**Kick-off memo: gasket-laying machine for cabinet doors**

We run gasketing as a service inside our customers' enclosure plants, on machines that we build, own and maintain. We now need an automatic three-axis machine that lays two-component polyurethane foam gaskets on sheet-metal cabinet doors. Plan for 60 a year.

**Work**
- Doors up to 800 x 1200 mm and 30 mm deep, with 100 kg spread on the table. Table height 600 to 750 mm.
- A bead of 15 g/m at 300 mm/s, round corners of 20 mm radius, within 0.5 mm of the taught path. Idle moves across the table at 500 mm/s.
- The vertical axis must also carry 10 kg at the tool point, for heavier heads later.

**Material**
- Polyol to isocyanate 5.5 : 1 by mass, at 1.1 and 1.2 g/cm³. The polyol can be a paste of 8 Pa s; lay it at no more than 20 bar.
- Hold at least 20 litres of polyol and 8 of isocyanate.

**Site**
- Heated workshops, 15 to 30 °C. 220 V single phase, 4 kW at most; air at 6 bar.
- Floor space 2.8 x 1.8 m with every axis at its limits. 600 kg at most when empty, because we move machines between plants.
- Electrical equipment to IEC 60204-1, with an emergency stop in reach at front and rear.

**Service**
- One technician with hand tools changes any axis drive within an hour. Keep the van's stock of spares small.

**Cost and making**
- Aim for €20,000 in parts and labour.
- Our shop does sheet metal, welding and general machining. Its longest machine takes 2 m, but only 300 mm of height under the spindle. There is no money for moulds or patterns.

**Design reasoning**

## What the bead asks of the machine

15 g/m at 300 mm/s is 4.5 g/s: 3.81 g/s of polyol and 0.69 g/s of isocyanate, or 3.46 and 0.58 cm³/s. A 20 mm corner at 300 mm/s needs 0.3²/0.02 = 4.5 m/s². I estimate 85 kg for the gantry, 20 for the carriage, 10 for slide and head, plus the 10 kg allowance. Y therefore moves 125 kg, X 40 kg and Z 20 kg.

## Fitting it into 2.8 x 1.8 m

| Question | Alternative | Why it loses | Choice |
|---|---|---|---|
| What moves along the door? | The table | 1200 door + 1200 travel + 470 for tanks = 2870 mm | Gantry over a fixed table |
| Where do the tanks stand? | Beside the bed | 1590 + 308 over the large tank's flange = 1898 mm | Shelf behind the bed |
| Long-axis drive | 20 mm ball screw, 10 lead | 500 mm/s needs 3000 rpm; a 1.8 m screw may turn at about 800 | Rack and pinion |
| Straight rail seats | Mill the welded bed | It is over 600 mm high; the machine takes 300 | Loose milled ledges, bedded in epoxy |
| Table top | 6 mm steel, 94 kg | Takes more than the whole mass margin and scratches paint | 6 mm phenolic, about 17 kg |

Sending each bed out for milling would also work against the cost aim. The electrical cabinet goes between the front legs, under a table 680 mm high.

## Bed and gantry

The bed is welded S235 tube: 140 mm square legs, with 100 x 150 side beams and aprons. Each ledge is bolted on, set level and parallel, and backed with 2 mm of poured epoxy.

The beam is an 80 x 140 x 5 tube. With 400 N at the middle of its 1270 mm between joints, it sags 400 x 1270³ / (48 x 210,000 x 5.48 million) = 0.015 mm. Wide bolt holes let it take the rails' span; the dowel holes are reamed once the gantry runs free.

One pinion on one side would leave up to 420 N m of racking on four guide blocks, 200 mm apart on each rail: about 1 kN a block. Y therefore has a rack and servo on each side.

## Axis forces

| Axis | Needed | Available, continuous |
|---|---|---|
| Y | 125 x 4.5 = 563 N | 2 x 1.27 x 10 x 0.87 / 0.018 = 1228 N |
| X | 40 x 4.5 = 180 N | 614 N |
| Z | 20 x 9.81 = 196 N | 2π x 1.27 x 0.87 / 0.005 = 1388 N |

At 500 mm/s a 36 mm pinion turns at 265 rpm and its motor at 2650, of the 3000 at which 1.27 N m makes 400 W. Peak torque is held to twice rated, within the reducer's 24 N m. A tooth then sees 1228 / (16 x 1.5 x 0.34) = 150 MPa, where hardened 42CrMo4 bears over 200 in reversed bending. With the gantry's whole weight on one block, and one rail taking the tipping of a stop at rated force from 0.5 m up, a size 20 guide block sees 1226 + 1228 x 0.5 / 0.2 = 4296 N; its dynamic rating is about 17,700 N. X and Z carry less.

Z uses a 16 x 5 ball screw. It can be driven backwards by the weight, so its servo has a brake. At rated force Y stops from 500 mm/s in about 13 mm; its switch trips 25 mm before the buffer.

## Metering and mixing a paste

Gear pumps of 1.2 and 0.3 cm³ a turn run at 173 and 115 rpm. Even at the 35 bar relief setting the larger needs only 3.5 x 1.2 / 2π = 0.67 N m. It still gets the axes' geared servo, so that five drives share one spare.

Polyol at 8 Pa s loses 8.7 bar a metre in a 6 mm bore and 1.1 in a 10 mm bore. The three cable chains alone hold 3 m, so the feed has a 10 mm bore all the way to the head. A 6 mm tail from the end of the Z chain, about 0.37 m long, would add 2.8 bar.

A static mixer would need no motor, but is thrown away whenever foam sets in it. I choose a stirred chamber that can be flushed. Its 22 mm rotor runs at 3000 rpm with 1 mm of gap, a shear rate of 3460 /s. Undiluted paste would take about 0.55 N m of the servo's 0.64, so this needs a trial. The 8 mm shaft rubs its seal at 1.26 m/s; the seal allows 2.

Air-worked needles shut both liquids off just above the chamber. At 5 bar a 16 mm piston gives 90 N against a 37 N spring. The nozzle ends in 55 mm of bare 5 mm tube, which reaches past a 30 mm door lip and bends first in a crash.

## Pieces and how they are made

At 60 a year nothing earns a mould or pattern.

| Family | Material | Process | What it asks of the shape |
|---|---|---|---|
| Bed, beam, pump brackets | S235 tube | Saw, drill; weld bed and beam | 5 or 6 mm wall for threads of M5 and up |
| Ledges, rail seats | S235 bar | Saw, mill | Seat and shoulder in one set-up |
| Uprights, feet, caps | S235 plate | Laser, weld, mill | Faces reachable after welding |
| Covers, doors, trays | DC01 sheet | Laser, bend | Open folds, one gauge a piece |
| Carriage, slide, head blocks | 6061-T6 | Mill | Few set-ups |
| Tanks | 304 | Roll, spin, laser, weld | Plain cylinders |
| Needles, cup, nozzle | 304 | Turn | Round; spanner flats on cup and nozzle |
| Mixer shaft | 420 | Turn, harden, grind | Plain seal track |
| Pinions | 42CrMo4 | Turn, hob, harden | Keyed bore |
| Valve seats, throttle bush | Acetal, PTFE | Turn | Pressed in, renewable |

Bought: rails, racks, ball screw, servos, reducers, pumps, chains, valves, controls and an oil pump that feeds the guides, ball nut and pinions.

## Leads and hoses

Leads for the gantry leave the cabinet's left wall, follow a trough and join the hoses in the side tray. They then pass through the Y chain and, for what sits further out, the X and Z chains. The bend radii are 125, 75 and 100 mm. The liquid hoses are convoluted PTFE that bends to 25 mm.

## Building and servicing it

1. Weld and paint the bed; bolt on, align and bed the ledges; fit rails and racks.
2. Fit uprights, beam and Y drives, then carriage, X drive, Z axis and the bench-built head.
3. Fit table, fences, pumps and tanks.
4. Install the wired backplate, chains and hoses, then covers and doors.

Each rack drive hangs on a swing plate. Two M8 screws release it, and a spring sets the tooth mesh again. Cup and nozzle unscrew for soaking.

## Check against the brief

| Target | Verdict |
|---|---|
| Door 800 x 1200, 30 deep | Met: 910 between fences, 1324 from front switch to rear fence, parked nozzle 128 above the table |
| 100 kg on the table | Met: 2.3 MPa in the sheet, of some 100 that phenolic laminate bears, over its widest gap, 328 mm; about 1 mm of sag there |
| Table height | Met: 680 mm |
| 4.5 g/s at 5.5 : 1 | Met by pump size; weigh trial shots |
| 300 mm/s in corners, 500 idle | Met on X and Y, by force and motor speed |
| Path within 0.5 mm | To be tested |
| 10 kg on Z | Met: 196 N of the axis's 1388 |
| 8 Pa s at 20 bar | To be tested: estimated at 18.2 bar for 3.46 cm³/s. A 6 mm tail would make it 21; the 10 mm bore saves 0.37 x (8.7 - 1.1) = 2.8 bar of that, for a stiffer hose at the head. 1.8 bar is little to spare on an estimate, so the pressure must be measured with that hose |
| 20 and 8 litres | Met: 23.8 and 10.3 in the shells |
| 220 V, 4 kW | Met: 2.8 kW of motors and 24 V supply, about 3.5 with losses |
| Air at 6 bar | Met: the needles run on 5 |
| 2.8 x 1.8 m | Open: about 2.46 x 1.59 without the fence and light curtain; the curtain's distance has to be worked out from the stopping time, and 0.34 m of length is left for it and the rear of the fence, with 0.1 m on each side |
| 600 kg | Open: estimated at 530 without the fence, leads and hoses, which leaves 70 for them; to be weighed together |
| IEC 60204-1, two stops | Missed at the front, where the only stop is on the loose pendant; the rear apron has one; standard to be tested |
| 15 to 30 °C | To be tested; the tanks are unheated |
| Drive change in an hour | To be tested |
| Few spares | Met: one servo and reducer fit five of the seven servo drives; Z and the mixer need their own motors |
| Shop's machine, 2 m and 300 mm high | Length met: ledge 1880 long. Height open: the welded upright is 240 high, which leaves 60 for cutter and holder; the shop must confirm a face mill that short, or the upright must be milled elsewhere |
| €20,000 | Not costed: parts and shop hours must be priced before release; served by the epoxy-bedded ledges, shared drives and tube bed |

Weak spots, all of them open:
- The gantry runs in the open and can crush an arm. Before release the machine must get its own fence, with a light curtain on the loading side and a gate at the tanks, each of which stops the drives. The rear apron's emergency stop, reset button and isolator must move to the outside of the fence.
- The tanks have no heating. Viscosity follows the room across 15 to 30 °C. The polyol's figure at 15 °C must be known before release; if it is over 8 Pa s, tank and feed hose need heating.
- The lower switch stops the nozzle 11 mm above the table, so thin flat panels may need packing up. Either the nozzle tube must be made longer, or our gasketing service, which will run the machine, must agree to the packing; that answer isn't in yet.
- The pendant lies loose on the table and must be picked up before the gantry comes forward. Before release the loading side must get a fixed emergency stop, and a holder that keeps the pendant out of the gantry's way, both in reach without breaking the light curtain; where they go follows from the curtain's distance.

None of the changes due before release, here or in the table, is in the model yet: it still has the loose pendant and the stop, reset button and isolator on the rear apron, and it lacks the fence, light curtain, gate, fixed front stop and pendant holder.

design.py (build123d, millimetres) builds the pieces and their assembly, and ends with product, the parts list, where each made piece names the folder of its shop programs. Its other words: bodies: what moves as one, the first standing still; joins: how the copies of a body hold; joints: a tree, each at 0 in the pose drawn; stops: copies that meet at the end of a range; loops: pins that close a linkage; couples: gears, screws, belts and cables; springs: their two ends; cables: drawn only; order: each copy with the way it comes from, and how far; show: about six seconds of the product at work; carries: the load of its use; yearly: how many are made in a year; spec: the ratings, loads, sizes and flows of such a product; drives: what moves each axis; tools: tool points with their payload. Part 1 of 6:

FILE: design.py
"""Three-axis gantry machine that lays two-component foam gaskets on cabinet doors."""

import math
from functools import cache

from build123d import *


X, Y, Z = Vector(1, 0, 0), Vector(0, 1, 0), Vector(0, 0, 1)
ORIGIN = Vector(0, 0, 0)
SIDES = (-1, 1)
CUT, COMMON = Mode.SUBTRACT, Mode.INTERSECT

# Stock gauges and screw holes
SKIN, TRAY_T, STOUT, STRAP, FLAT, DECK, PLATE, THICK, HEAVY, SLAB = 1.52, 1.9, 2.66, 3.04, 6.35, 7.94, 9.53, 12.7, 15.88, 19.05
CLEAR = {3: 3.4, 4: 4.5, 5: 5.5, 6: 6.6, 8: 9}
COUNTERBORE, WASHER_T = {5: 9.5, 6: 11}, 1.6
TIGHT = 0.02  # interference of a pressed bearing ring

# Bed
TABLE_W, TABLE_L, TABLE_Z, TABLE_T = 1050, 1900, 680, 6
MIDDLE, BED_Z = TABLE_L / 2, TABLE_Z - TABLE_T
FRAME_W, FRAME_H = 100, 150
WALL, LIGHT_WALL = 5, 3  # tubes that are tapped M5 have the thicker wall
FRAME_X, FRAME_Z = (TABLE_W - FRAME_W) / 2, BED_Z - FRAME_H
LEG, LEG_X, LEG_Y, PAD_H = 140, 420, 80, 8
LEG_Z, FRONT_Y, OPENING = PAD_H + HEAVY, LEG_Y - LEG / 2, 2 * LEG_X - LEG
FLANK_X, BAY = LEG_X + LEG / 2, TABLE_L - 2 * LEG_Y - LEG
SILL_W, SILL_H, SILL_Z = 50, 100, 207
JOIST_W, JOIST_H, JOIST_PITCH, POSTS_Y, POST_HOLE, SILL_BOND = 60, 80, 246, {-1: (400, MIDDLE), 1: (MIDDLE,)}, 25, -200
LEDGE_W, LEDGE_H, LEDGE_L, LEDGE_Z = 53, 16, 1880, 608  # the right ledge mirrors the left one
BEDDING_T, LEDGE_PITCH, LEDGE_SUNK = 2, 150, 12
FENCE_W, FENCE_H, SLOT, FENCE_FLOOR = 60, 30, 8, 2.4
REAR_FENCE_Y, RIGHT_FENCE_X = MIDDLE + 2 * JOIST_PITCH, (TABLE_W - FENCE_W) / 2
REAR_FENCE_L, REAR_FENCE_X = RIGHT_FENCE_X + FRAME_X - FENCE_W, (RIGHT_FENCE_X - FRAME_X) / 2
LEFT_FENCE_L, LEFT_FENCE_Y = 610, 1185
RIGHT_BOLTS, REAR_BOLTS, LEFT_BOLTS = (-720, -240, 240, 720), (-350, 0, 350), (-220, 220)
TABLE_SCREWS_Y = (150, 500, 1780)
SHELF_X, SHELF_Y = (-540, 470), (1990, 2370)
SHELF_Z, ARM_Y = SILL_Z + DECK, TABLE_L - FRONT_Y

# Cabinet and doors
DOOR_GAP, DOOR_D = 3, 15
DOOR_W, DOOR_H, DOOR_Z = OPENING / 2 - 2 * DOOR_GAP, FRAME_Z - SILL_Z - 2 * DOOR_GAP, (FRAME_Z + SILL_Z) / 2
HINGE, HINGE_HOLE, HINGE_T, HINGE_PIN, HINGE_OFF, HINGE_PITCH = 50, 15, 5, 6, 5.5, 222
HANDLE_D, HANDLE_PITCH, HANDLE_H, HANDLE_R, HANDLE_TAP, HANDLE_X, HANDLE_Z = 8, 96, 32, 16, 10, 24, 376
CATCH_X, CATCH_HOLE, CATCH_Y, DOOR_SWING = 50, 15, 42, 182
TUB_Y, TUB_W, TUB_H = (FRONT_Y + SILL_W - 8, 330), OPENING, FRAME_Z - SILL_Z
WINDOW_Y, WINDOW_W, WINDOW_H = 215, 90, 64
GLAND_D, GLAND_Y, GLAND_Z, FAN_AT, FAN, FAN_T, FAN_HOLE = 20, (208, 172), 260, (220, 440), 80, 25, 35.75
PANEL_W, PANEL_H, PANEL_LIFT, PANEL_HOLE, EARTH_AT = 660, 290, 12, (318, 133), (-270, -120)
LUG_T, LUG_END, BOND_AT, BEAM_BOND, HEAD_BOND = 1, (16, 0, 2.4), (-84, 1300), -660, 34
PANEL_Y = TUB_Y[1] - PANEL_LIFT - FLAT
DRIVE_X, DRIVE_Z, DRIVE_HOLE = [-288 + 52 * k for k in range(7)], 36, 77  # 10 between the drives and 50 above them
DRIVE_H, DRIVE_D, DRIVE_PLUGS, EAR_T = 140, 150, (118, 88, 45), 3
DIN_L, DIN_X, DIN_Z, DIN_HOLE = 260, 175, (54, -100), 122
DUCT_L, DUCT_Z, DUCT_HOLE = 250, -41, 100
BOARD_W, BOARD_H, BOARD_T, BOARD_AT, BOARD_HOLE, BOARD_LIFT = 98, 60, 1.6, (-30, -105), (44, 25), 14
BOARD_TERMINALS = {"supply": (-31, -23), "inputs": (12, -23), "valves": (-8, 23), "brake": (30, 23)}
FILTER_AT, FILTER_HOLE = (-180, -118), 46
SWITCH_X, SWITCH_Z, SWITCH_PITCH, SWITCH_HOLE, SWITCH_BOX, SWITCH_D = 290, 620, 90, 42, 68, 55  # on the rear apron
SWITCH_GLAND_X, SWITCH_GLAND_L = 20, 18
MODULES = {  # rail, place along it, width, height, depth, pitch of the terminals
    "Controller": (0, -66, 108, 100, 80, 12), "Power supply": (0, 22, 48, 124, 113, 12), "Safety relay": (0, 79, 45, 100, 110, 12),
    "Terminal strip": (1, -106, 48, 50, 45, 12), "Fuses": (1, -48, 64, 72, 56, 8), "Contactor": (1, 10, 45, 78, 86, 12),
    "Stirrer relay": (1, 55, 36, 76, 70, 12), "Breaker": (1, 96, 36, 80, 72, 12),
}

# HGR20 profile rails with HGH20CA blocks
RAIL_W, RAIL_H, RAIL_PITCH, RAIL_SEAT = 20, 17.5, 60, 9
BLOCK_W, BLOCK_L, BLOCK_H, BLOCK_HOLE = 44, 77.5, 30, (18, 16)
SHOULDER, NIPPLE_D, NIPPLE_L, NIPPLE_Z = 2, 8, 9, 24  # each rail is pushed against a milled shoulder
Y_RAIL_L, X_RAIL_L, Z_RAIL_L = 1860, 1276, 410
Y_RAIL_X, Y_BLOCK, X_BLOCK, Z_BLOCK, Z_RAIL_X = 565, 100, 60, 84, 64

# Travel: Y and X from the middle, Z from the parked height. A switch trips first and stays on as far as the buffer
Y_TRIP, Y_STOP, X_TRIP, X_STOP, Z_TRIP, Z_STOP = 750, 775, 506, 525, (-117, 20), (-121, 25)
BUFFER_D, BUFFER_H, BUFFER_STUD, BUFFER_TAP = 20, 15, 9, 13

# Central lubrication
DIVIDER, DIVIDER_HOLE, DIVIDER_PORT, DIVIDER_FEED, DIVIDER_PITCH = (80, 16, 12), 27.5, 14, 35, 10
UPRIGHT_OIL_Z, CARRIAGE_OIL_Z, SLIDE_OIL_Z, BRUSH_Z, BRUSH_OUT = 170, 1180, 1290, 14, 12

# Rack drives: 60-frame servo, PLE60 reducer, module 1.5 pinion
MODULE, TEETH, BACKLASH, RATIO = 1.5, 24, 0.08, 10
SERVO_TORQUE, EFFICIENCY, XY_SPEED, Z_SPEED = 1.27, 0.87, 500, 167
PITCH_R, TOOTH = MODULE * TEETH / 2, math.pi * MODULE
RACK, RACK_HOLE, RACK_GRIP, RACK_PITCH, X_RACK_L, X_RACK_Y = 17, 8.7, 11, 180, 1080, 1765
SERVO, SERVO_PILOT, SERVO_PCD, SERVO_FLANGE, SHAFT, SHAFT_L = 60, 50, 70, 8, 14, 30
SERVO_L, BRAKE_SERVO_L, MIXER_SERVO_L, SOCKET_X, SOCKET_Z, COUPLING_L = 92, 125, 73, 40, (38, 12), 35
REDUCER_L, REDUCER_PILOT, REDUCER_PCD, OUTPUT_L, KEY, KEY_TOP = 78, 40, 52, 35, 5, 9
PINION_W, PINION_HUB, PINION_HUB_D = 16, 8, 28
SWING_T, SWING_HOLE, SWING_TOP = 10, (70, 45), 58
NIP_GUARD, NIP_ROOM, NIP_GAP, NIP_HOLE = (40, 34), 24, 3.5, (35, 10)
SPRING_AT, SPRING_D, SPRING_WIRE, SPRING_FREE, SPRING_COILS = (54, 105), 10, 1.6, 52, 14
POST_D, SPRING_POST_L, SPRING_POST_TAP, SPRING_SEAT = 20, 48, 22, 4
SPRING_L = SPRING_AT[1] - SPRING_SEAT - SWING_TOP
RACK_X, RACK_SEAT_T = TABLE_W / 2 + BEDDING_T + LEDGE_W, 4
DRIVE_OFF = OUTPUT_L + 1
POST_L = RACK_X + DRIVE_OFF - SWING_T - Y_RAIL_X - THICK / 2

# Gantry; the sides are measured from the rail seat under the pinion
GANTRY_Y, BEAM_L, BEAM_D, BEAM_H, BEAM_Y, BEAM_Z = 1645, 1490, 80, 140, 1780, 960
SEAT_W, SEAT_T, SEAT_L, X_RAIL_Z = 25, 10, 1290, 51
FOOT_X, FOOT_L, FOOT_NOTCH, FOOT_TOP, Y_SENSOR_X = (-37, 38), 328, (12, 45), BLOCK_H + HEAVY, -29
FOOT_GRIP, STRIP_W, STRIP_L, STRIP_HOLES = 10.5, 11, 65, (44, 58)
Y_SENSOR_L, SENSOR_WAY_Z, SENSOR_BEND = 45, 66, 22  # switch and lead stay below the table's top until they are inside the cover
STOP_BLOCK, STOP_BLOCK_L, STOP_BLOCK_Z, FOOT_TONGUE = 25, 30, 43, -12
FOOT_SHOULDER = MIDDLE - STOP_BLOCK_L - BUFFER_H - Y_STOP
BEAM_OFF, CAP_TOP = BEAM_Y - GANTRY_Y, BEAM_Z - BEAM_H / 2 - THICK - LEDGE_Z
CAP_X, CAP_W, JOINT_X, JOINT_HOLE = -20, 88, 70, (35, 23)
GUSSET = (105, 150)
COVER_IN, COVER_LOW, COVER_OUT, BULGE_OUT, BULGE_REAR, BULGE_Z = -8, 45, 135, 230, 45, (-19, 199)
COVER_FRONT, COVER_REAR, COVER_TOP, COVER_BOTTOM = -225, 285, 270, -103
COVER_LINE = [(BEAM_OFF - CAP_W / 2 - 2, COVER_TOP), (12, COVER_TOP), (COVER_FRONT, 160), (COVER_FRONT, 24), (-85, COVER_BOTTOM), (-55, COVER_BOTTOM),
    (COVER_REAR, COVER_BOTTOM), (COVER_REAR, COVER_TOP)]
COVER_SCREW_Z, COVER_SCREW_Y = 95, 28
TRAY_ARM_X, TRAY_ARM = 414, (40, 25, 185)
DOG_X, DOG_Y, DOG, DOG_HOLES, DOG_GRIP = 624, 1760, (32, 70, 37), (0, 26), 18
X_BUFFER, BUMPER_D, BUMPER_HOLE, OIL_WAY = (1738, 15), 46, 30, (25, 13)
X_SENSOR_Y = 1742  # the switches run over the dogs' plain tops, ahead of the counterbores
BUMPER_L, BUMPER_Z, X_SENSOR = 2 * (DOG_X - DOG[0] / 2 - BUFFER_H - X_STOP), BEAM_H / 2 + X_BUFFER[1], DOG_X - DOG[0] / 2 - X_TRIP
OILER_X, OILER, OILER_Z, OILER_HOLE = -709, (120, 85), (-128, -67, -26, 12), 22

# Carriage and slide
CARRIAGE_X, CARRIAGE_W, CARRIAGE_T, CARRIAGE_Z = -522, 205, 16, (884, 1370)
CARRIAGE_Y = BEAM_Y - BEAM_D / 2 - SEAT_T - BLOCK_H - CARRIAGE_T
Z_RAIL_Z, SLIDE_Z, SLIDE_W, SLIDE_T, SLIDE_SPAN, RISER_T = 1148, 1200, 190, 12, (-150, 144), 15
SLIDE_SUNK, RIB_X = 7, (41, Z_RAIL_X - RAIL_W / 2)
SLIDE_Y = CARRIAGE_Y - BLOCK_H - RISER_T - SLIDE_T
SCREW_OFF = (BLOCK_H + RISER_T) / 2
SCREW_Y, LEAD, SCREW_Z = CARRIAGE_Y - SCREW_OFF, 5, (1035, 1415)
NUT_Z, NUT_BOX, NUT_D, NUT_PCD, NUT_HOLE = 1225, (64, 42, 44), 28, 38, (20, 8)  # SFU1605 nut
STEP, STEP_HOLE, STEP_GRIP, STEP_SEAT = (2 * RIB_X[0] - 0.12, 42, 20), 34.5, 30, 26 - TIGHT / 2
STEP_Z, RISER_L = NUT_Z - NUT_BOX[2] + Z_STOP[0] - BUFFER_H, 2 * (CARRIAGE_Z[1] - BUFFER_H - Z_STOP[1] - SLIDE_Z)
LOW_BUFFERS, HIGH_BUFFERS = [(s * 24, 0, 0) for s in SIDES], [(s * Z_RAIL_X, -11.5, 0) for s in SIDES]
FK_PCD, FK_D, FK_T, FK_SLEEVE = 44, 36, 10, (-18, 27)  # FK12 support unit
MOUNT_H, MOUNT_SCREWS, MOUNT_GRIP, SCREW_COUPLING_Z = 85, (-88, -45, 45, 88), 25, 50
MOUNT_DOWEL, FLUSH_AT, FLUSH_HOLE, FLUSH_PORT = 66, (70, 46), 28, (19, 12, 8)
DOWEL_SLOT, DOWEL_DEPTH = (8, 6.06), 14  # one dowel locates the motor mount; the other, in a slot, only squares it
SHELF_T, SHELF_W, SHELF_D, SHELF_SLOT, SHELF_SCREWS, LEAD_WAY_Y = 16, 220, 220, (-36, 55, 45), (-90, -30, 30, 90), 26
X_DRIVE_Z = BEAM_Z + BEAM_H / 2 + RACK_SEAT_T + DRIVE_OFF
DRIVE_SHELF_Z = X_DRIVE_Z + POST_L
Z_SENSOR_X, Z_SENSORS = -18, {"Low Z": NUT_Z - NUT_BOX[2] + Z_TRIP[0], "High Z": NUT_Z + Z_TRIP[1]}  # they see the nut housing
SENSOR_L, SHORT_SENSOR_L, HUB_AT, HUB_HOLE, HUB_PORTS = 60, 30, (86, 1290), 40, (-26, -13, 0, 13, 26)
MANIFOLD_AT, MANIFOLD_HOLE, SOLENOID_X = (-90, -8), ((0, 17), (38, 17)), (-36, -12, 12)
MANIFOLD_H, SOLENOID_H, PLUG_H, MANIFOLD_PORTS = 24, 42, 28, [-36 + 12 * k for k in range(6)]

# Mixing head, measured from the mixer's axis at the top of the mixing block
HEAD_Z, HEAD_T, HEAD_W, HEAD_TOP, HEAD_WAIST = 986, 12, 94, 122, (56, 30, 62)
HEAD_BACK = 82  # the head stands far enough forward to come right down beside the gantry's covers
HEAD_Y = SLIDE_Y - HEAD_T - HEAD_BACK
HEAD_SCREWS = [(s * 37, z) for s in SIDES for z in (73, 89, 105)]
BLOCK_SCREWS, BLOCK_GRIP = [(s * 18.5, y) for s in SIDES for y in (38, 54)], 30
BASE_SCREWS = [(s * 20, z) for s in SIDES for z in (12, 40)]
MIX_W, MIX_H, BASE_W, BASE_H = 48, 57, 62, 68
MIX_TAIL, TUBE_WAY_Y, DRAIN_Z, BUSH_T = (60, 14), 70, -26, 3
CHAMBER_D, CHAMBER_H, MOUTH_D = 24, 16, 28
ROOF_Z = CHAMBER_H - MIX_H
RINSE_X, RINSE_Y, RINSE_Z, RINSE_D = 9, 8.5, -36, 2  # flush liquid on the right, purge air on the left
PORT_D, PORT_L = 10, 6

# The needles lean forward; their sizes count along them, from the chamber's roof
NEEDLE_X, NEEDLE_Y, NEEDLE_LEAN, NEEDLE_D, LIFT = 10, -7, 30, 5, 4
ORIFICE_D, ORIFICE_L, VALVE_SEAT, INLET_S, FACE_S, PACKING, VENT_H = 3, 4, (8, 4), 20, 40, (10, 4), 11

# The air cylinder, measured from its lower face
CYLINDER_D, CYLINDER_H, BONNET_H, TIE_HOLE = 24, 48, 38, (19.5, 7.5)
PISTON_D, PISTON_Z, PISTON_H, BORE_Z, OPEN_Z, SHUT_Z, POCKET_H, TAIL_Z = 16, 35, 8, 26, 30, 60, 28, 69
NEEDLE_STUD, PISTON_GROOVE, TIE_GRIP, TIE_POCKET = 6, 13.5, 23, (8.5, 4)
VALVE_WIRE, VALVE_FREE, VALVE_COILS = 1.1, 50, 12  # 30 N shut and 37 N open, against 54 N of air at 3 bar
SEAT_Z = ORIFICE_L + VALVE_SEAT[1] - FACE_S - VENT_H
STEM_SEAT, MIXER_COUPLING_Z, HUB_SCREW = (7.5, 1.8), 18 + COUPLING_L / 2, (11, 12.5)

# Cup and nozzle; their flats take 36, 10 and 7 mm spanners
CUP_D, CUP_T, CUP_CONE, CUP_L, NOZZLE_D, NOZZLE_BODY, NOZZLE_L = 40, 7, 18, 48, 12, 8, 18
CUP_FLATS, NOZZLE_FLATS, ROTOR_FLATS = 35.8, 9.9, (6.9, 8)
CUP_THREAD, CUP_PILOT, CUP_GROOVE = (36, 1.5, 8), 33, (30.6, 13, 2)  # diameter, pitch, length; diameter, height, width
NOZZLE_THREAD, NOZZLE_PILOT, NOZZLE_GROOVE = (10, 1, 6.5), (8, 12), (6.4, 10, 1.3)
TUBE_D, TUBE_BORE, TUBE_L, TUBE_SOCKET, OVER_BOTTLE = 5, 4, 65, 10, 16
TEE_X, TEE, TEE_H, RETURN_OFF, FITTING_H, AIR_FITTING_H, FLUSH_VALVE_H = (-137, 85), 24, 16, 35, 28, 14, 22
PILOT_PORT, AIR_TEE = (18, -11), (20, 12, 9)

# Cable chains, 25 x 57 inside
LINK, CHAIN_W, CHAIN_H, CHEEK, PIVOT_D, CHAIN_HOLE, CHAIN_FLOOR = 45, 75, 36, 4, 12, (40, 18), 5
LINK_BEND = (-1, 36)
Y_CHAIN_X, Y_CHAIN_Z, Y_CHAIN_R, Y_CHAIN_ENDS = -565, 295, 125, (1040, 1735)
POST_SCREWS = [y + s * POST_HOLE for y in POSTS_Y[-1] for s in SIDES]
TRAY_Y, TRAY_W, TRAY_LIP, TRAY_DROP, TRAY_SCREWS = (120, 1890), 132, 25, 50, (133, *POST_SCREWS, 1780, 1860)
TRAY_Z = Y_CHAIN_Z - CHAIN_H / 2
TROUGH_Y, TROUGH_W, TROUGH_HOLE, TRAY_HOLE = (320, 1130), 72, 45, -30
X_CHAIN_Y, X_CHAIN_R, X_CHAIN_ENDS, X_TRAY, X_TRAY_W = 1888, 75, (90, CARRIAGE_X + 125), (-590, 745), 84
X_TRAY_Z = BEAM_Z - BEAM_H / 2 + TRAY_T
X_CHAIN_Z = X_TRAY_Z + CHAIN_H / 2
SPACER_H = DRIVE_SHELF_Z - X_CHAIN_Z - 2 * X_CHAIN_R - CHAIN_H / 2
Z_CHAIN_Y, Z_CHAIN_R, Z_CHAIN_ENDS = CARRIAGE_Y + CARRIAGE_T + SPACER_H + CHAIN_H / 2, 100, (1480, 1395)
DROP_Y = Z_CHAIN_Y - 2 * Z_CHAIN_R
CHAIN_POST_W, CHAIN_POST_Z, CHAIN_POST_HOLE = 60, (1310, 1399), (18, 1322)
YOKE_W, YOKE_T, YOKE_Y, YOKE_HOLE, GUARD_H, GUARD_HOLES = 110, 14, (-30, 60), (18, 45), 49, (32, 52)
HANGER_X, HANGER_HOLE = 42.5, (29, 12)

# Tanks and metering
TANK_Y, TANK_Z, TANK_H, TANK_X, TANK_D = 2185, 555, 485, {"A": -365, "B": 50}, {"A": 254, "B": 168}
RIM, GASKET_T, DISH_H, DISH_R, OUTLET_D, OUTLET_H = 27, 2, 50, 15, 30, 18
SQUEEZE = 0.3
LID_Z = TANK_Z + TANK_H + GASKET_T - SQUEEZE + THICK
TANK_LEG_W, TANK_LEG_LAP, TANK_TOE, TANK_LEG_ANGLES = 45, 60, 34, (90, 210, 330)
LID_PORTS = {"A": {"gauge": (105, 35), "air": (78, -60), "relief": (-75, -60), "return": (-90, 40)},
    "B": {"air": (73, 0), "relief": (50, 53), "return": (-73, 0)}}
FILLER_Y, FILLER_D, SPOUT_D, SPOUT_WALL, SPOUT_L, SPOUT_LEAN = 85, 64, 76, 3, 80, 30  # the spout leans back, clear of the stirrer
PILLAR_D, PILLAR_H, PILLAR_PCD, GEARBOX, GEARBOX_H, STIRRER_D = 14, 95, 104, 90, 72, 16
STIRRER_Z, PADDLE, GLAND_H = (TANK_Z + 10, LID_Z + 68), (190, 60), 34
JOURNAL_D, GLAND_SEAL_D, GLAND_SEAL_Z, GLAND_WEB, GLAND_BEARING_Z, CIRCLIP = 12, 24, (10, 17), 3, (21, 29), (29.4, 1.3)
NECK_D, NECK_H, NECK_THREAD, FILLER_CAP_D, FILLER_CAP_H, FILLER_CROWN = 80, 58, 30, 120, 46, 8
NECK_PILOT, NECK_GROOVE, NECK_FLATS, CAP_RELIEF = (75, 10), (70.6, 53.5, 3.15), 76.5, (9, 14)
GRIPS, FLUTES = (12, 16, 34), (6, 6, 24)  # count, width and length, in the filler cap and the mixer rotor
PUMP_X, PUMP_Y, BRACKET, BRACKET_T, PUMP_HOLE, BRACKET_HOLE, PUMP_L, PUMP_PILOT = {"A": 225, "B": 345}, 2165, 80, 6, 26, 25, 54, 22
AIR_AT, POT_AT, STAND_HOLE, STAND_H, STRAINER_L, PUMP_PORT = (-140, 2315), (-135, 2050), 50, 230, 100, (13, 50)
RELIEF_AT, TOWER_Y, VENT_VALVE_H = (19, 19), 21, 60
LEVEL_Z, LEVEL_OUT, LEVEL_D, LEVEL_L, LEVEL_ANGLE = 145, 8, 20, (32, 50), {"A": 0, "B": 90}  # the switch of tank B is at its back

# On the table
PENDANT_AT, PENDANT_H, BOOT_L, SCREEN_X, SCREEN_W, KEYPAD_X, KEYPAD_W = (-531, 278), 26, 22, (146, 210), 92, (8, 128), 66
PENDANT_SIDE, PENDANT_STOP_X = (40, 57), 180
BOTTLE_X, DRIP_AT = -511, (-382, 1602)
WORK, WORK_T, WORK_X, BEAD, BEAD_R, BEAD_W = (225, 900, 15), 1.2, (-332, 38), (174, 840), 20, 9
WORK_Y = REAR_FENCE_Y - (FENCE_W + WORK[1]) / 2


# ---------------------------------------------------------------- features

def span(size, middle=0):
    return middle - size / 2, middle + size / 2


def four(x, y, z=0):
    return [(a * x, b * y, z) for a in SIDES for b in SIDES]


def ring(pcd, z=0, count=4, first=45):
    return [(pcd / 2 * math.cos(a), pcd / 2 * math.sin(a), z) for a in (math.radians(first + 360 * k / count) for k in range(count))]


def row(length, pitch):
    """Even stations about the middle of a rail or rack."""
    count = int((length - 20) // pitch) + 1
    return [(k - (count - 1) / 2) * pitch for k in range(count)]


def at(point, z=Z, x=None):
    return Plane(Vector(point), x_dir=x or (Y if abs(Vector(z).X) > 0.999 else X - Vector(z) * Vector(z).X), z_dir=z).location


def block(x, y, z, mode=Mode.ADD):
    with Locations((sum(x) / 2, sum(y) / 2, sum(z) / 2)):
        Box(abs(x[1] - x[0]), abs(y[1] - y[0]), abs(z[1] - z[0]), mode=mode)


def bosses(points, way, d, length, mode=Mode.ADD):
    with Locations(*(at(p, way) for p in points)):
        Cylinder(d / 2, length, align=(Align.CENTER, Align.CENTER, Align.MIN), mode=mode)


def holes(points, way, d, depth):
    bosses(points, way, d, depth, CUT)


def counterbores(points, way, size, depth, sunk):
    holes(points, way, CLEAR[size], depth)
    holes(points, way, COUNTERBORE[size], sunk)


def lead_ins(points, way, d, width=0.5):
    with Locations(*(at(p, way) for p in points)):
        Cone(d / 2 + width, d / 2, width, align=(Align.CENTER, Align.CENTER, Align.MIN), mode=CUT)


def countersinks(points, way, size, depth):
    holes(points, way, CLEAR[size], depth)
    lead_ins(points, way, CLEAR[size], (2.24 * size - CLEAR[size]) / 2)


def outline(points, radius=0):
    """A sketch through the points; a third number rounds that corner."""
    with BuildSketch() as sketch:
        Polygon(*(p[:2] for p in points), align=None)
        radii = {tuple(p[:2]): p[2] if len(p) > 2 else radius for p in points}
        for r in sorted(set(radii.values()) - {0}):
            fillet([v for v in sketch.vertices() if any(radii[p] == r and math.dist(p, (v.X, v.Y)) < 1e-4 for p in radii)], r)
    return sketch.sketch


def oblong(u, v, radius=0):
    return outline([(u[0], v[0]), (u[1], v[0]), (u[1], v[1]), (u[0], v[1])], radius)


def hexagon(flats):
    return outline([p[:2] for p in ring(flats / math.cos(math.pi / 6), count=6, first=0)])


def prism(sketch, way, reach, mode=Mode.ADD):
    """Extrudes a sketch along X (drawn in y, z), Y (drawn in x, z) or Z (drawn in x, y)."""
    plane = Plane.YZ if way == X else Plane.XZ if way == Y else Plane.XY
    extrude(Pos(way * reach[0]) * (plane * sketch), reach[1] - reach[0], dir=way, mode=mode)


def turned(profile, mode=Mode.ADD):
    """Revolves (radius, z) points about Z."""
    revolve(Plane.XZ * outline(profile), Axis.Z, mode=mode)


def sleeve(bore, d, z):
    turned([(bore / 2, z[0]), (d / 2, z[0]), (d / 2, z[1]), (bore / 2, z[1])])


def spanner_flats(across, z):
    for s in SIDES:
        block(span(across), (s * across / 2, s * across), z, CUT)


def box_tube(w, h, wall, way, reach):
    prism(oblong(span(w), span(h), 1.5 * wall), way, reach)
    prism(oblong(span(w - 2 * wall), span(h - 2 * wall), wall / 2), way, reach, CUT)


def beside(line, distance):
    """A polyline moved to its left."""
    points = [Vector(p) for p in line]
    normals = [Z.cross(b - a).normalized() for a, b in zip(points, points[1:])]
    return [tuple(p + (m + n) * (distance / (1 + m.dot(n))))[:2] for p, m, n in zip(points, normals[:1] + normals, normals + normals[-1:])]


def folded(line, t, radius=1.25):
    """The section of a sheet that lies to the left of a polyline; the bends' inner radius counts in thicknesses."""
    points = [Vector(p) for p in line]
    turns = [0, *(math.copysign(1, (b - a).cross(c - b).Z) for a, b, c in zip(points, points[1:], points[2:])), 0]
    near = [(*p, abs(k) * t * (radius + (1 + k) / 2)) for p, k in zip(line, turns)]
    far = [(*p, abs(k) * t * (radius + (1 - k) / 2)) for p, k in zip(beside(line, t), turns)]
    return outline(near + far[::-1])


def other_hand(part):
    with BuildPart() as piece:
        add(part)
        mirror(about=Plane.YZ, mode=Mode.REPLACE)
    return piece.part


# ---------------------------------------------------------------- bed

HINGE_Z = [s * HINGE_PITCH / 2 + h * HINGE_HOLE for s in SIDES for h in SIDES]
RACK_Y = row(LEDGE_L - RACK_PITCH, RACK_PITCH)
LEDGE_BOLTS = row(TABLE_L - 2 * FRAME_W, LEDGE_PITCH)
LEDGE_X = (RACK_X - Y_RAIL_X - LEDGE_W, RACK_X - Y_RAIL_X)


def leg_tube():
    box_tube(LEG, LEG, WALL, Z, (0, FRAME_Z - LEG_Z))


def make_left_leg():
    with BuildPart() as piece:
        leg_tube()
        holes([(LEG / 2 - HINGE_HOLE, -LEG / 2, DOOR_Z + z - LEG_Z) for z in HINGE_Z], Y, 5, WALL)
        holes([(-LEG / 2, TRAY_SCREWS[0] - LEG_Y, TRAY_Z + TRAY_HOLE - LEG_Z)], X, 5, WALL)
    return piece.part


def make_right_leg():
    with BuildPart() as piece:
        leg_tube()
        holes([(HINGE_HOLE - LEG / 2, -LEG / 2, DOOR_Z + z - LEG_Z) for z in HINGE_Z], Y, 5, WALL)
    return piece.part


def make_rear_leg():
    with BuildPart() as piece:
        leg_tube()
        holes([(-LEG / 2, y - TABLE_L + LEG_Y, TRAY_Z + TRAY_HOLE - LEG_Z) for y in TRAY_SCREWS[-2:]], X, 5, WALL)
    return piece.part


def make_leg_plate():
    with BuildPart() as piece:
        prism(oblong(span(LEG), span(LEG), 1.5 * WALL), Z, (0, HEAVY))
        holes([ORIGIN], Z, 16, HEAVY)
    return piece.part


def make_apron():
    with BuildPart() as piece:
        box_tube(FRAME_W, FRAME_H, LIGHT_WALL, X, span(TABLE_W - 2 * STRAP))
        holes([(0, FRAME_W / 2, 0)], -Y, 9, LIGHT_WALL)  # vent
        holes([(s * CATCH_X + h * CATCH_HOLE, CATCH_Y - FRAME_W / 2, -FRAME_H / 2) for s in SIDES for h in SIDES], Z, 4, LIGHT_WALL)
    return piece.part


def make_apron_cap():
    with BuildPart() as piece:
        prism(oblong(span(FRAME_W), span(FRAME_H), 1.5 * LIGHT_WALL), X, span(STRAP))
    return piece.part


def ledge_taps(side):
    holes([(side * FRAME_W / 2, y, LEDGE_Z - LEDGE_H / 2 - BED_Z + FRAME_H / 2) for y in LEDGE_BOLTS], X * -side, 6, WALL)


def make_left_side_beam():
    with BuildPart() as piece:
        box_tube(FRAME_W, FRAME_H, WALL, Y, span(TABLE_L - 2 * FRAME_W))
        holes([(0, LEFT_FENCE_Y + y - MIDDLE, FRAME_H / 2) for y in LEFT_BOLTS], -Z, 5, WALL)
        holes([(0, y - MIDDLE, FRAME_H / 2) for y in TABLE_SCREWS_Y], -Z, 4, WALL)
        ledge_taps(-1)
    return piece.part


def make_right_side_beam():
    with BuildPart() as piece:
        box_tube(FRAME_W, FRAME_H, WALL, Y, span(TABLE_L - 2 * FRAME_W))
        holes([(RIGHT_FENCE_X - FRAME_X, y, FRAME_H / 2) for y in RIGHT_BOLTS], -Z, 5, WALL)
        ledge_taps(1)
    return piece.part


def make_joist():
    with BuildPart() as piece:
        box_tube(JOIST_W, JOIST_H, LIGHT_WALL, X, span(TABLE_W - 2 * FRAME_W))
        holes([(0, 0, -JOIST_H / 2)], Z, 9, LIGHT_WALL)
    return piece.part


def make_fence_joist():
    with BuildPart() as piece:
        box_tube(JOIST_W, JOIST_H, WALL, X, span(TABLE_W - 2 * FRAME_W))
        holes([(REAR_FENCE_X + x, 0, JOIST_H / 2) for x in REAR_BOLTS], -Z, 5, WALL)
    return piece.part


def make_sill():
    with BuildPart() as piece:
        box_tube(SILL_W, SILL_H, WALL, X, span(OPENING))
        holes([(s * CATCH_X + h * CATCH_HOLE, CATCH_Y - FRONT_Y - SILL_W / 2, SILL_H / 2) for s in SIDES for h in SIDES], -Z, 4, WALL)
        holes([(SILL_BOND, CATCH_Y - FRONT_Y - SILL_W / 2, SILL_H / 2)], -Z, 5, WALL)
    return piece.part


def make_stretcher():
    with BuildPart() as piece:
        box_tube(SILL_W, SILL_H, LIGHT_WALL, Y, span(BAY))
        holes([(0, 0, -SILL_H / 2)], Z, 9, LIGHT_WALL)
    return piece.part


def make_bed_post():
    with BuildPart() as piece:
        box_tube(SILL_W, SILL_H, WALL, Z, (0, FRAME_Z - SILL_Z))
        holes([(-SILL_W / 2, s * POST_HOLE, TRAY_Z + TRAY_HOLE - SILL_Z) for s in SIDES], X, 5, WALL)
        holes([(SILL_W / 2, s * POST_HOLE, TRAY_Z + TROUGH_HOLE - SILL_Z) for s in SIDES], -X, 5, WALL)
    return piece.part


def make_ledge():
    """It is milled loose, and bolted to the finished bed. The origin is the middle of the rail seat; +x is outboard."""
    with BuildPart() as piece:
        inner, edge = LEDGE_X
        block(LEDGE_X, span(LEDGE_L), (-LEDGE_H, 0))
        block((inner, -RAIL_W / 2), span(LEDGE_L), (0, SHOULDER))
        holes([(0, y, 0) for y in row(Y_RAIL_L, RAIL_PITCH)], -Z, 5, LEDGE_H)
        holes([(Y_SENSOR_X, s * (Y_TRIP + y), SHOULDER) for s in SIDES for y in STRIP_HOLES], -Z, 4, 11)
        holes([(edge, y, -MODULE - RACK_HOLE) for y in RACK_Y], -X, 5, 13)
        counterbores([(edge, y, -LEDGE_H / 2) for y in LEDGE_BOLTS], -X, 6, LEDGE_W, LEDGE_SUNK)
    return piece.part


def make_bedding():
    """Epoxy, poured behind a ledge once both are set level and parallel; it takes up what the welding left."""
    with BuildPart() as piece:
        block((LEDGE_X[0] - BEDDING_T, LEDGE_X[0]), span(LEDGE_L), (-LEDGE_H, SHOULDER))
        holes([(LEDGE_X[0], y, -LEDGE_H / 2) for y in LEDGE_BOLTS], -X, CLEAR[6], BEDDING_T)
    return piece.part


def make_stop_block():
    with BuildPart() as piece:
        block(span(STOP_BLOCK), span(STOP_BLOCK), (-STOP_BLOCK_L, 0))
        holes([ORIGIN], -Z, 8, BUFFER_TAP)
    return piece.part


def make_switch_strip():
    with BuildPart() as piece:
        prism(oblong((0, STRIP_L), span(STRIP_W), 1.5), Z, (0, STRAP))
        holes([(x, 0) for x in STRIP_HOLES], Z, CLEAR[4], STRAP)
    return piece.part


def make_shelf_arm():
    with BuildPart() as piece:
        box_tube(SILL_W, SILL_H, LIGHT_WALL, Y, (0, SHELF_Y[1] - ARM_Y))
    return piece.part


def tank_toes(tank):
    return [Vector(TANK_X[tank], TANK_Y) + Vector(p) for p in ring(TANK_D[tank] + 2 * TANK_TOE, 0, 3, TANK_LEG_ANGLES[0])]


PUMP_FEET = [(x + s * BRACKET_HOLE, PUMP_Y - BRACKET / 2, 0) for x in PUMP_X.values() for s in SIDES]
STAND_FEET = [(x + s * STAND_HOLE, y, 0) for x, y in (AIR_AT, POT_AT) for s in SIDES]


def make_tank_shelf():
    with BuildPart() as piece:
        prism(oblong(SHELF_X, [y - TANK_Y for y in SHELF_Y], 15), Z, (0, DECK))
        for d, points in ((8, tank_toes("A") + tank_toes("B")), (CLEAR[6], PUMP_FEET), (5, STAND_FEET)):
            holes([Vector(p) - Y * TANK_Y for p in points], Z, d, DECK)
    return piece.part


FENCE_BOLTS = [(RIGHT_FENCE_X, MIDDLE + y) for y in RIGHT_BOLTS] + [(REAR_FENCE_X + x, REAR_FENCE_Y)
    for x in REAR_BOLTS] + [(-FRAME_X, LEFT_FENCE_Y + y) for y in LEFT_BOLTS]


def make_table():
    with BuildPart() as piece:
        block(span(TABLE_W), span(TABLE_L), (-TABLE_T, 0))
        holes([(x, y - MIDDLE, 0) for x, y in FENCE_BOLTS], -Z, CLEAR[5], TABLE_T)
        countersinks([(-FRAME_X, y - MIDDLE, 0) for y in TABLE_SCREWS_Y], -Z, 4, TABLE_T)
    return piece.part


@cache
def fence_section():
    """30 x 60 T-slot profile, 8 mm slots."""
    half = FENCE_H / 2
    tee = [(SLOT / 2, half + 1), (SLOT / 2, half - 2.2), (8, half - 2.2), (8, half - 4.6), (3.6, half - 9)]
    slot = outline(tee + [(-u, v) for u, v in tee[::-1]])
    core = [(5.4, 12.6), (5.4, 7.4), (9, 3.8), (9, -3.8), (5.4, -7.4), (5.4, -12.6)]
    void = outline(core + [(-u, v) for u, v in core[::-1]])
    with BuildSketch() as sketch:
        RectangleRounded(FENCE_W, FENCE_H, 1.5)
        with Locations(*(Location((s * half, 0), turn) for s in SIDES for turn in (0, 180, -90 * s))):
            add(slot, mode=CUT)
        add(void, mode=CUT)
        with GridLocations(FENCE_H, 0, 2, 1):
            Circle(3.4, mode=CUT)
        with GridLocations(FENCE_W - 7, FENCE_H - 7, 2, 2):
            RectangleRounded(3.6, 3.6, 0.6, mode=CUT)
    return sketch.sketch


def fence(length, bolts):
    with BuildPart() as piece:
        prism(fence_section(), Y, span(length))
        holes([(0, y, FENCE_H / 2) for y in bolts], -Z, CLEAR[5], FENCE_H)
        holes([(0, y, FENCE_H / 2) for y in bolts], -Z, 10.5, FENCE_H - FENCE_FLOOR)
    return piece.part


def make_right_fence():
    return fence(TABLE_L, RIGHT_BOLTS)


def make_rear_fence():
    return fence(REAR_FENCE_L, REAR_BOLTS)


def make_left_fence():
    return fence(LEFT_FENCE_L, LEFT_BOLTS)


def make_side_tray():
    """The origin lies on the legs' flank, level with the tray's floor."""
    with BuildPart() as piece:
        prism(folded([(0, -TRAY_DROP), (0, 0), (STOUT - TRAY_W, 0), (STOUT - TRAY_W, TRAY_LIP)], STOUT), Y, [y - MIDDLE for y in TRAY_Y])
        holes([(0, y - MIDDLE, TRAY_HOLE) for y in TRAY_SCREWS], -X, CLEAR[5], STOUT)
        holes([(Y_CHAIN_X + FLANK_X + s * CHAIN_HOLE[1], Y_CHAIN_ENDS[0] + CHAIN_HOLE[0] - MIDDLE, 0) for s in SIDES], -Z, CLEAR[5], STOUT)
    return piece.part


def make_trough():
    with BuildPart() as piece:
        prism(folded([(0, 58), (0, -TRAY_T), (TROUGH_W, -TRAY_T), (TROUGH_W, 30)], TRAY_T), Y, [y - MIDDLE for y in TROUGH_Y])
        holes([(0, y - MIDDLE, TROUGH_HOLE) for y in POST_SCREWS], X, CLEAR[5], TRAY_T)
    return piece.part


# ---------------------------------------------------------------- cabinet

def make_cabinet_tub():
    with BuildPart() as piece:
        prism(folded([(-TUB_W / 2, TUB_H), (-TUB_W / 2, 0), (TUB_W / 2, 0), (TUB_W / 2, TUB_H)], SKIN), Y, TUB_Y)
        prism(oblong(span(WINDOW_W, WINDOW_Y), span(WINDOW_H, Y_CHAIN_Z - SILL_Z), 10), X, (-TUB_W / 2, 0), CUT)
        holes([(TUB_W / 2, y, GLAND_Z - SILL_Z) for y in GLAND_Y], -X, GLAND_D + 0.5, SKIN)
        holes([(TUB_W / 2, FAN_AT[0] + y, FAN_AT[1] + z - SILL_Z) for y, z, _ in four(FAN_HOLE, FAN_HOLE)], -X, CLEAR[4], SKIN)
        for k in range(-3, 4):
            prism(oblong(span(56, FAN_AT[0]), span(5, FAN_AT[1] - SILL_Z + 9 * k), 2), X, span(TUB_W), CUT)
    return piece.part


def make_cabinet_back():
    with BuildPart() as piece:
        prism(folded([(0, SKIN), (0, TUB_H), (FRAME_W - 15 - TUB_Y[1], TUB_H)], SKIN), X, span(TUB_W - 2 * SKIN))
        for s in SIDES:
            prism(outline([(s * (TUB_W / 2 - 6), 0), (s * TUB_W / 2, 0), (s * TUB_W / 2, 6)]), Y, (-SKIN, 0), CUT)
        holes([(x, 0, z + TUB_H / 2) for x, z, _ in four(*PANEL_HOLE)], -Y, 7.1, SKIN)
    return piece.part


DRIVE_SCREWS = [(x, DRIVE_Z + s * DRIVE_HOLE) for x in DRIVE_X for s in SIDES]
DIN_SCREWS = [(DIN_X + s * DIN_HOLE, z) for z in DIN_Z for s in SIDES]
DUCT_SCREWS = [(DIN_X + s * DUCT_HOLE, DUCT_Z) for s in SIDES]
FILTER_SCREWS = [(FILTER_AT[0] + s * FILTER_HOLE, FILTER_AT[1]) for s in SIDES]
SWITCH_SCREWS = [(k * SWITCH_PITCH, s * SWITCH_HOLE) for k in (-1, 0, 1) for s in SIDES]
BOARD_SCREWS = [(BOARD_AT[0] + x, BOARD_AT[1] + y) for x, y, _ in four(*BOARD_HOLE)]


def make_backplate():
    with BuildPart() as piece:
        prism(oblong(span(PANEL_W), span(PANEL_H), 5), Z, (-FLAT, 0))
        holes(four(*PANEL_HOLE), -Z, CLEAR[5], FLAT)
        holes(DRIVE_SCREWS + DIN_SCREWS + DUCT_SCREWS + FILTER_SCREWS, -Z, 4, FLAT)
        holes(BOARD_SCREWS, -Z, 4.2, FLAT)
        holes([EARTH_AT], -Z, 5, FLAT)
    return piece.part


def make_driver_board():
    with BuildPart() as piece:
        block(span(BOARD_W), span(BOARD_H), (0, BOARD_T))
        holes(four(*BOARD_HOLE), Z, 3.2, BOARD_T)
    return piece.part


def make_switch_plate():
    with BuildPart() as piece:
        prism(oblong(span(3 * SWITCH_PITCH), span(2 * SWITCH_HOLE + 12), 3), Z, (-FLAT, 0))
        holes(SWITCH_SCREWS, -Z, 4, FLAT)
    return piece.part


def door_pan():
    """A tray with its face on y = 0 and its hinge holes toward +x."""
    relief = 6 * SKIN
    prism(folded([(-DOOR_W / 2, DOOR_D), (-DOOR_W / 2, 0), (DOOR_W / 2, 0), (DOOR_W / 2, DOOR_D)], SKIN), Z, span(DOOR_H - relief))
    prism(folded([(DOOR_D, DOOR_H / 2), (0, DOOR_H / 2), (0, -DOOR_H / 2), (DOOR_D, -DOOR_H / 2)], SKIN), X, span(DOOR_W - relief))
    holes([(OPENING / 4 - HINGE_HOLE, 0, z) for z in HINGE_Z], Y, CLEAR[5], SKIN)


def make_left_door():
    with BuildPart() as piece:
        door_pan()
    return piece.part


def make_right_door():
    with BuildPart() as piece:
        door_pan()
        holes([(HANDLE_X - OPENING / 4, 0, HANDLE_Z - DOOR_Z + s * HANDLE_PITCH / 2) for s in SIDES], Y, CLEAR[4], SKIN)
    return piece.part


def make_handle():
    with BuildPart() as piece:
        with BuildLine(Plane.XZ):
            FilletPolyline((-HANDLE_PITCH / 2, 0), (-HANDLE_PITCH / 2, HANDLE_H), (HANDLE_PITCH / 2, HANDLE_H), (HANDLE_PITCH / 2, 0),
                radius=HANDLE_R)
        with BuildSketch():
            with Locations((-HANDLE_PITCH / 2, 0)):
                Circle(HANDLE_D / 2)
        sweep()
        holes([(s * HANDLE_PITCH / 2, 0, 0) for s in SIDES], Z, 4, HANDLE_TAP)
    return piece.part


# ---------------------------------------------------------------- gantry

FOOT_SCREWS = [(x, s * Y_BLOCK + y) for s in SIDES for y, x, _ in four(*BLOCK_HOLE)]
HANGER_Y = Y_CHAIN_ENDS[1] + CHAIN_HOLE[0] - GANTRY_Y
PINION_Z = PITCH_R - MODULE
DRIVE_POSTS = [(-SWING_HOLE[0], SWING_HOLE[1]), SWING_HOLE]


def make_gantry_foot():
    """The shoulders on its inner edge meet the buffers."""
    with BuildPart() as piece:
        (inner, outer), (notch, half) = FOOT_X, FOOT_NOTCH
        edge = [(inner, FOOT_SHOULDER), (FOOT_TONGUE, FOOT_SHOULDER), (FOOT_TONGUE, FOOT_L / 2), (outer, FOOT_L / 2), (outer, half), (notch, half)]
        prism(outline(edge + [(x, -y) for x, y in edge[::-1]], 3), Z, (0, HEAVY))
        counterbores([(x, y, HEAVY) for x, y in FOOT_SCREWS], -Z, 5, HEAVY, HEAVY - FOOT_GRIP)
        holes([(HANGER_HOLE[0], s * HANGER_Y + h * HANGER_HOLE[1], 0) for s in SIDES for h in SIDES], Z, 5, HEAVY)
        holes([(Y_SENSOR_X, 0, 0)], Z, 8, HEAVY)
    return piece.part


def make_upright():
    with BuildPart() as piece:
        seat = span(CAP_W, BEAM_OFF)
        edge = [(COVER_FRONT, FOOT_TOP), (*COVER_LINE[2], 4), (*COVER_LINE[1], 4), (seat[0], COVER_TOP), (seat[0], CAP_TOP - THICK),
            (seat[1], CAP_TOP - THICK), (FOOT_L / 2 - 20, FOOT_TOP)]
        prism(outline(edge), X, span(THICK))
        holes([(-THICK / 2, s * y, PINION_Z + z) for y, z in (SWING_HOLE, SPRING_AT) for s in SIDES], X, CLEAR[8], THICK)
        holes([(-THICK / 2, 0, SENSOR_WAY_Z)], X, 13, THICK)
        holes([(-THICK / 2, s * DIVIDER_HOLE, UPRIGHT_OIL_Z) for s in SIDES], X, 4, THICK)
        holes([(0, COVER_FRONT, COVER_SCREW_Z)], Y, 5, 14)
        holes([(0, COVER_SCREW_Y, COVER_TOP)], -Z, 5, 14)
    return piece.part


def make_upright_cap():
    """Its wide bolt holes let the gantry take the rails' span; the dowel holes are then reamed through cap and pad together."""
    with BuildPart() as piece:
        prism(oblong((CAP_X - JOINT_X, COVER_OUT - SKIN - JOINT_X), span(CAP_W), 2), Z, (-THICK, 0))
        holes(four(*JOINT_HOLE), -Z, 10, THICK)
        holes([(0, s * JOINT_HOLE[1], 0) for s in SIDES], -Z, 6, THICK)
        holes([(COVER_OUT - SKIN - JOINT_X, 0, -THICK / 2)], -X, 5, 14)
    return piece.part


def make_gusset():
    with BuildPart() as piece:
        prism(outline([(12, 0), (GUSSET[0], 0), (GUSSET[0], -12), (12, -GUSSET[1]), (0, -GUSSET[1]), (0, -12)]), Y, span(PLATE))
    return piece.part


def make_beam():
    with BuildPart() as piece:
        box_tube(BEAM_D, BEAM_H, WALL, X, span(BEAM_L - 2 * STRAP))
        tops = [(x, X_RACK_Y - RACK_HOLE) for x in row(X_RACK_L, RACK_PITCH)] + [(OILER_X + s * OILER_HOLE, DOG_Y) for s in SIDES]
        holes([(x, y - BEAM_Y, BEAM_H / 2) for x, y in tops], -Z, 5, WALL)
        holes([(s * DOG_X, DOG_Y + y - BEAM_Y, BEAM_H / 2) for s in SIDES for y in DOG_HOLES], -Z, 6, WALL)
        holes(four(Y_RAIL_X + JOINT_X, JOINT_HOLE[1], -BEAM_H / 2), Z, 9, WALL)  # room for the dowels' reamer
        holes([(BEAM_BOND, BEAM_D / 2, 0)], -Y, 5, WALL)
    return piece.part


def make_beam_cap():
    with BuildPart() as piece:
        prism(oblong(span(BEAM_D), span(BEAM_H), 1.5 * WALL), X, span(STRAP))
    return piece.part


def make_beam_pad():
    with BuildPart() as piece:
        prism(oblong((CAP_X - JOINT_X, COVER_OUT - 5 - JOINT_X), span(BEAM_D - 8), 3), Z, (0, THICK))
        holes(four(*JOINT_HOLE), Z, 8, THICK)
        holes([(0, s * JOINT_HOLE[1], 0) for s in SIDES], Z, 6, THICK)
    return piece.part

def make_rail_seat():
    with BuildPart() as piece:
        low = RAIL_W / 2 - SEAT_W
        block(span(SEAT_L), (low, RAIL_W / 2), (-SEAT_T, 0))
        block(span(SEAT_L), (low, -RAIL_W / 2), (0, SHOULDER))
        holes([(x, 0, 0) for x in row(X_RAIL_L, RAIL_PITCH)], -Z, 5, SEAT_T)
    return piece.part


def make_rack_seat():
    with BuildPart() as piece:
        block(span(X_RACK_L), span(RACK - 2, -RACK_HOLE), (-RACK_SEAT_T, 0))
        holes([(x, -RACK_HOLE, 0) for x in row(X_RACK_L, RACK_PITCH)], -Z, CLEAR[5], RACK_SEAT_T)
    return piece.part


def make_tray_arm():
    with BuildPart() as piece:
        box_tube(*TRAY_ARM[:2], LIGHT_WALL, Y, (X_TRAY_W / 2 - TRAY_ARM[2], X_TRAY_W / 2))
    return piece.part


def make_beam_tray():
    with BuildPart() as piece:
        prism(folded([(-X_TRAY_W / 2, TRAY_LIP), (-X_TRAY_W / 2, -TRAY_T), (X_TRAY_W / 2, -TRAY_T), (X_TRAY_W / 2, TRAY_LIP)], TRAY_T), X, X_TRAY)
        holes([(X_CHAIN_ENDS[0] - CHAIN_HOLE[0], s * CHAIN_HOLE[1], 0) for s in SIDES], -Z, CLEAR[5], TRAY_T)
    return piece.part


def make_switch_dog():
    """The switch sees its top; the buffer screws into whichever side faces the carriage."""
    with BuildPart() as piece:
        front = X_BUFFER[0] - BUFFER_D / 2 - DOG_Y
        block(span(DOG[0]), (front, front + DOG[1]), (0, DOG[2]))
        counterbores([(0, y, DOG[2]) for y in DOG_HOLES], -Z, 6, DOG[2], DOG[2] - DOG_GRIP)
        holes([(DOG[0] / 2, X_BUFFER[0] - DOG_Y, X_BUFFER[1])], -X, 8, DOG[0])
    return piece.part


def make_chain_hanger():
    with BuildPart() as piece:
        low = Y_CHAIN_Z + 2 * Y_CHAIN_R + CHAIN_H / 2 - LEDGE_Z
        web = -HANGER_X - STRAP / 2
        prism(folded([(-21, FOOT_TOP + STRAP), (web, FOOT_TOP + STRAP), (web, low), (30, low)], STRAP), Y, span(44))
        holes([(-HANGER_HOLE[0], s * HANGER_HOLE[1], FOOT_TOP) for s in SIDES], Z, CLEAR[5], STRAP)
        holes([(s * CHAIN_HOLE[1], 0, low) for s in SIDES], Z, CLEAR[5], STRAP)
    return piece.part


def cover_y(k, z):
    """Where leg k of the cover's side view crosses height z."""
    (y0, z0), (y1, z1) = COVER_LINE[k:k + 2]
    return y0 + (y1 - y0) * (z - z0) / (z1 - z0)


@cache
def make_right_cover_front():
    with BuildPart() as piece:
        prism(folded(COVER_LINE[5::-1], SKIN), X, (COVER_IN, BULGE_OUT))
        for k, z, far in ((1, BULGE_Z[1], COVER_TOP + 10), (3, BULGE_Z[0], COVER_BOTTOM - 10)):
            cross = [(cover_y(k, z), z), COVER_LINE[k + 1]]
            outer, inner = beside(cross, -5)[0], beside(cross, 5)[0]
            prism(outline([outer, inner, (COVER_REAR, inner[1]), (COVER_REAR, far), (outer[0], far)]), X, (COVER_OUT, BULGE_OUT), CUT)
        block((COVER_IN, COVER_LOW), (COVER_FRONT - 5, 0), (COVER_BOTTOM - 5, COVER_LINE[3][1] + 4), CUT)
        holes([(0, COVER_FRONT, COVER_SCREW_Z)], -Y, CLEAR[5], SKIN)
        holes([(0, COVER_SCREW_Y, COVER_TOP)], Z, CLEAR[5], SKIN)
    return piece.part


@cache
def make_right_cover_rear():
    with BuildPart() as piece:
        prism(folded(COVER_LINE[:4:-1], SKIN), X, (COVER_LOW, COVER_OUT))
        block((COVER_IN, COVER_LOW), (COVER_REAR, COVER_REAR + SKIN), (COVER_LINE[3][1] + 4, COVER_TOP))
    return piece.part


@cache
def make_right_cover_side():
    with BuildPart() as piece:
        low, high = BULGE_Z
        prism(folded([(COVER_OUT, COVER_BOTTOM), (COVER_OUT, low), (BULGE_OUT, low), (BULGE_OUT, high), (COVER_OUT, high), (COVER_OUT, COVER_TOP)],
            SKIN), Y, (COVER_FRONT, COVER_REAR))
        upper = [(cover_y(1, high + 3), high + 3), (cover_y(1, high + 3), high - 4), (cover_y(1, high - 4), high - 4)]
        lower = [(cover_y(3, low + 4), low + 4), (cover_y(3, low - 3), low + 4), (cover_y(3, low - 3), low - 3)]
        corners = [(*p, 3) for p in COVER_LINE]
        prism(outline([corners[1], *upper, *corners[2:4], *lower, corners[4], corners[6], COVER_LINE[7]]), X, (0, BULGE_OUT), COMMON)
        block((0, BULGE_OUT), (BULGE_REAR, COVER_REAR), (low - 3, high + 3), CUT)
        holes([(COVER_OUT, BEAM_OFF, CAP_TOP - THICK / 2)], -X, CLEAR[5], SKIN)
    return piece.part


def make_cover_step():
    """It closes the cover behind the motor's bulge, on either hand."""
    with BuildPart() as piece:
        wall, back, high = COVER_OUT - SKIN, BULGE_REAR, BULGE_Z[1] - BULGE_Z[0]
        prism(folded([(wall, COVER_REAR), (wall, back), (BULGE_OUT, back)], SKIN), Z, span(high + 6))
        for s in SIDES:
            block((COVER_OUT + 8, BULGE_OUT), (back, back + SKIN), (s * high / 2, s * high), CUT)
    return piece.part


def make_left_cover_front():
    return other_hand(make_right_cover_front())


def make_left_cover_rear():
    return other_hand(make_right_cover_rear())


def make_left_cover_side():
    return other_hand(make_right_cover_side())


# ---------------------------------------------------------------- rack drives

NIP_SCREWS = [(s * NIP_HOLE[0], NIP_HOLE[1], 0) for s in SIDES]


def make_pinion_guard():
    """Its legs end just above the rack, and keep fingers out of the mesh."""
    with BuildPart() as piece:
        low = MODULE - PITCH_R + NIP_GAP
        edge = [(NIP_ROOM, NIP_ROOM, 6), (NIP_ROOM, low, 3), (NIP_GUARD[0], low, 3), (*NIP_GUARD, 8)]
        prism(outline(edge + [(-x, y, r) for x, y, r in edge[::-1]]), Z, (0, SLAB))
        holes(NIP_SCREWS, Z, 4, 10)
        holes([(-NIP_GUARD[0], 0, BRUSH_Z)], X, 6, NIP_GUARD[0])
    return piece.part


def make_swing_plate():
    """It pivots on one post; the spring sets the mesh, and the screw in the slot locks it."""
    with BuildPart() as piece:
        edge = [(SWING_HOLE[0] + 14, SWING_TOP), (SWING_HOLE[0] + 14, 30), (30, -34)]
        prism(outline(edge + [(-x, y) for x, y in edge[::-1]], 6), Z, (0, SWING_T))
        holes([ORIGIN], Z, REDUCER_PILOT, SWING_T)
        lead_ins([ORIGIN], Z, REDUCER_PILOT)
        holes(ring(REDUCER_PCD), Z, CLEAR[5], SWING_T)
        holes(NIP_SCREWS, Z, CLEAR[4], SWING_T)
        holes(DRIVE_POSTS[:1], Z, 8.2, SWING_T)
        with BuildSketch():
            with Locations(SWING_HOLE):
                SlotOverall(13, CLEAR[8], rotation=90)
        extrude(amount=SWING_T, mode=CUT)
        holes([(SPRING_AT[0], SWING_TOP, SWING_T / 2)], -Y, 6, 14)
    return piece.part


def make_pinion():
    base, root, tip = PITCH_R * math.cos(math.radians(20)), PITCH_R - 1.25 * MODULE, PITCH_R + MODULE

    def involute(r):
        angle = math.acos(min(base / r, 1))
        return math.tan(angle) - angle

    def flank(side, r):
        angle = side * ((TOOTH / 2 - BACKLASH) / (2 * PITCH_R) + involute(PITCH_R) - involute(r))
        return r * math.cos(angle), r * math.sin(angle)

    with BuildSketch() as tooth:
        with BuildLine():
            for side in SIDES:
                ThreePointArc(*(flank(side, r) for r in (base, PITCH_R, tip)))
            Line(flank(-1, tip), flank(1, tip))
            Polyline(flank(-1, base), (0, 0), flank(1, base))
        make_face()
    with BuildPart() as piece:
        with BuildSketch():
            Circle(root)
            with PolarLocations(0, TEETH):
                add(tooth.sketch)
        extrude(amount=PINION_W)
        bosses([ORIGIN], -Z, PINION_HUB_D, PINION_HUB)
        holes([Z * PINION_W], -Z, SHAFT, PINION_W + PINION_HUB)
        lead_ins([Z * -PINION_HUB], Z, SHAFT)
        block((0, KEY_TOP + 0.3), span(KEY), (-PINION_HUB, PINION_W), CUT)  # DIN 6885 keyway
        holes([(PINION_HUB_D / 2, 0, -PINION_HUB / 2)], -X, 4, 6)
    return piece.part


def make_drive_post():
    with BuildPart() as piece:
        sleeve(8, POST_D, (0, POST_L))
    return piece.part
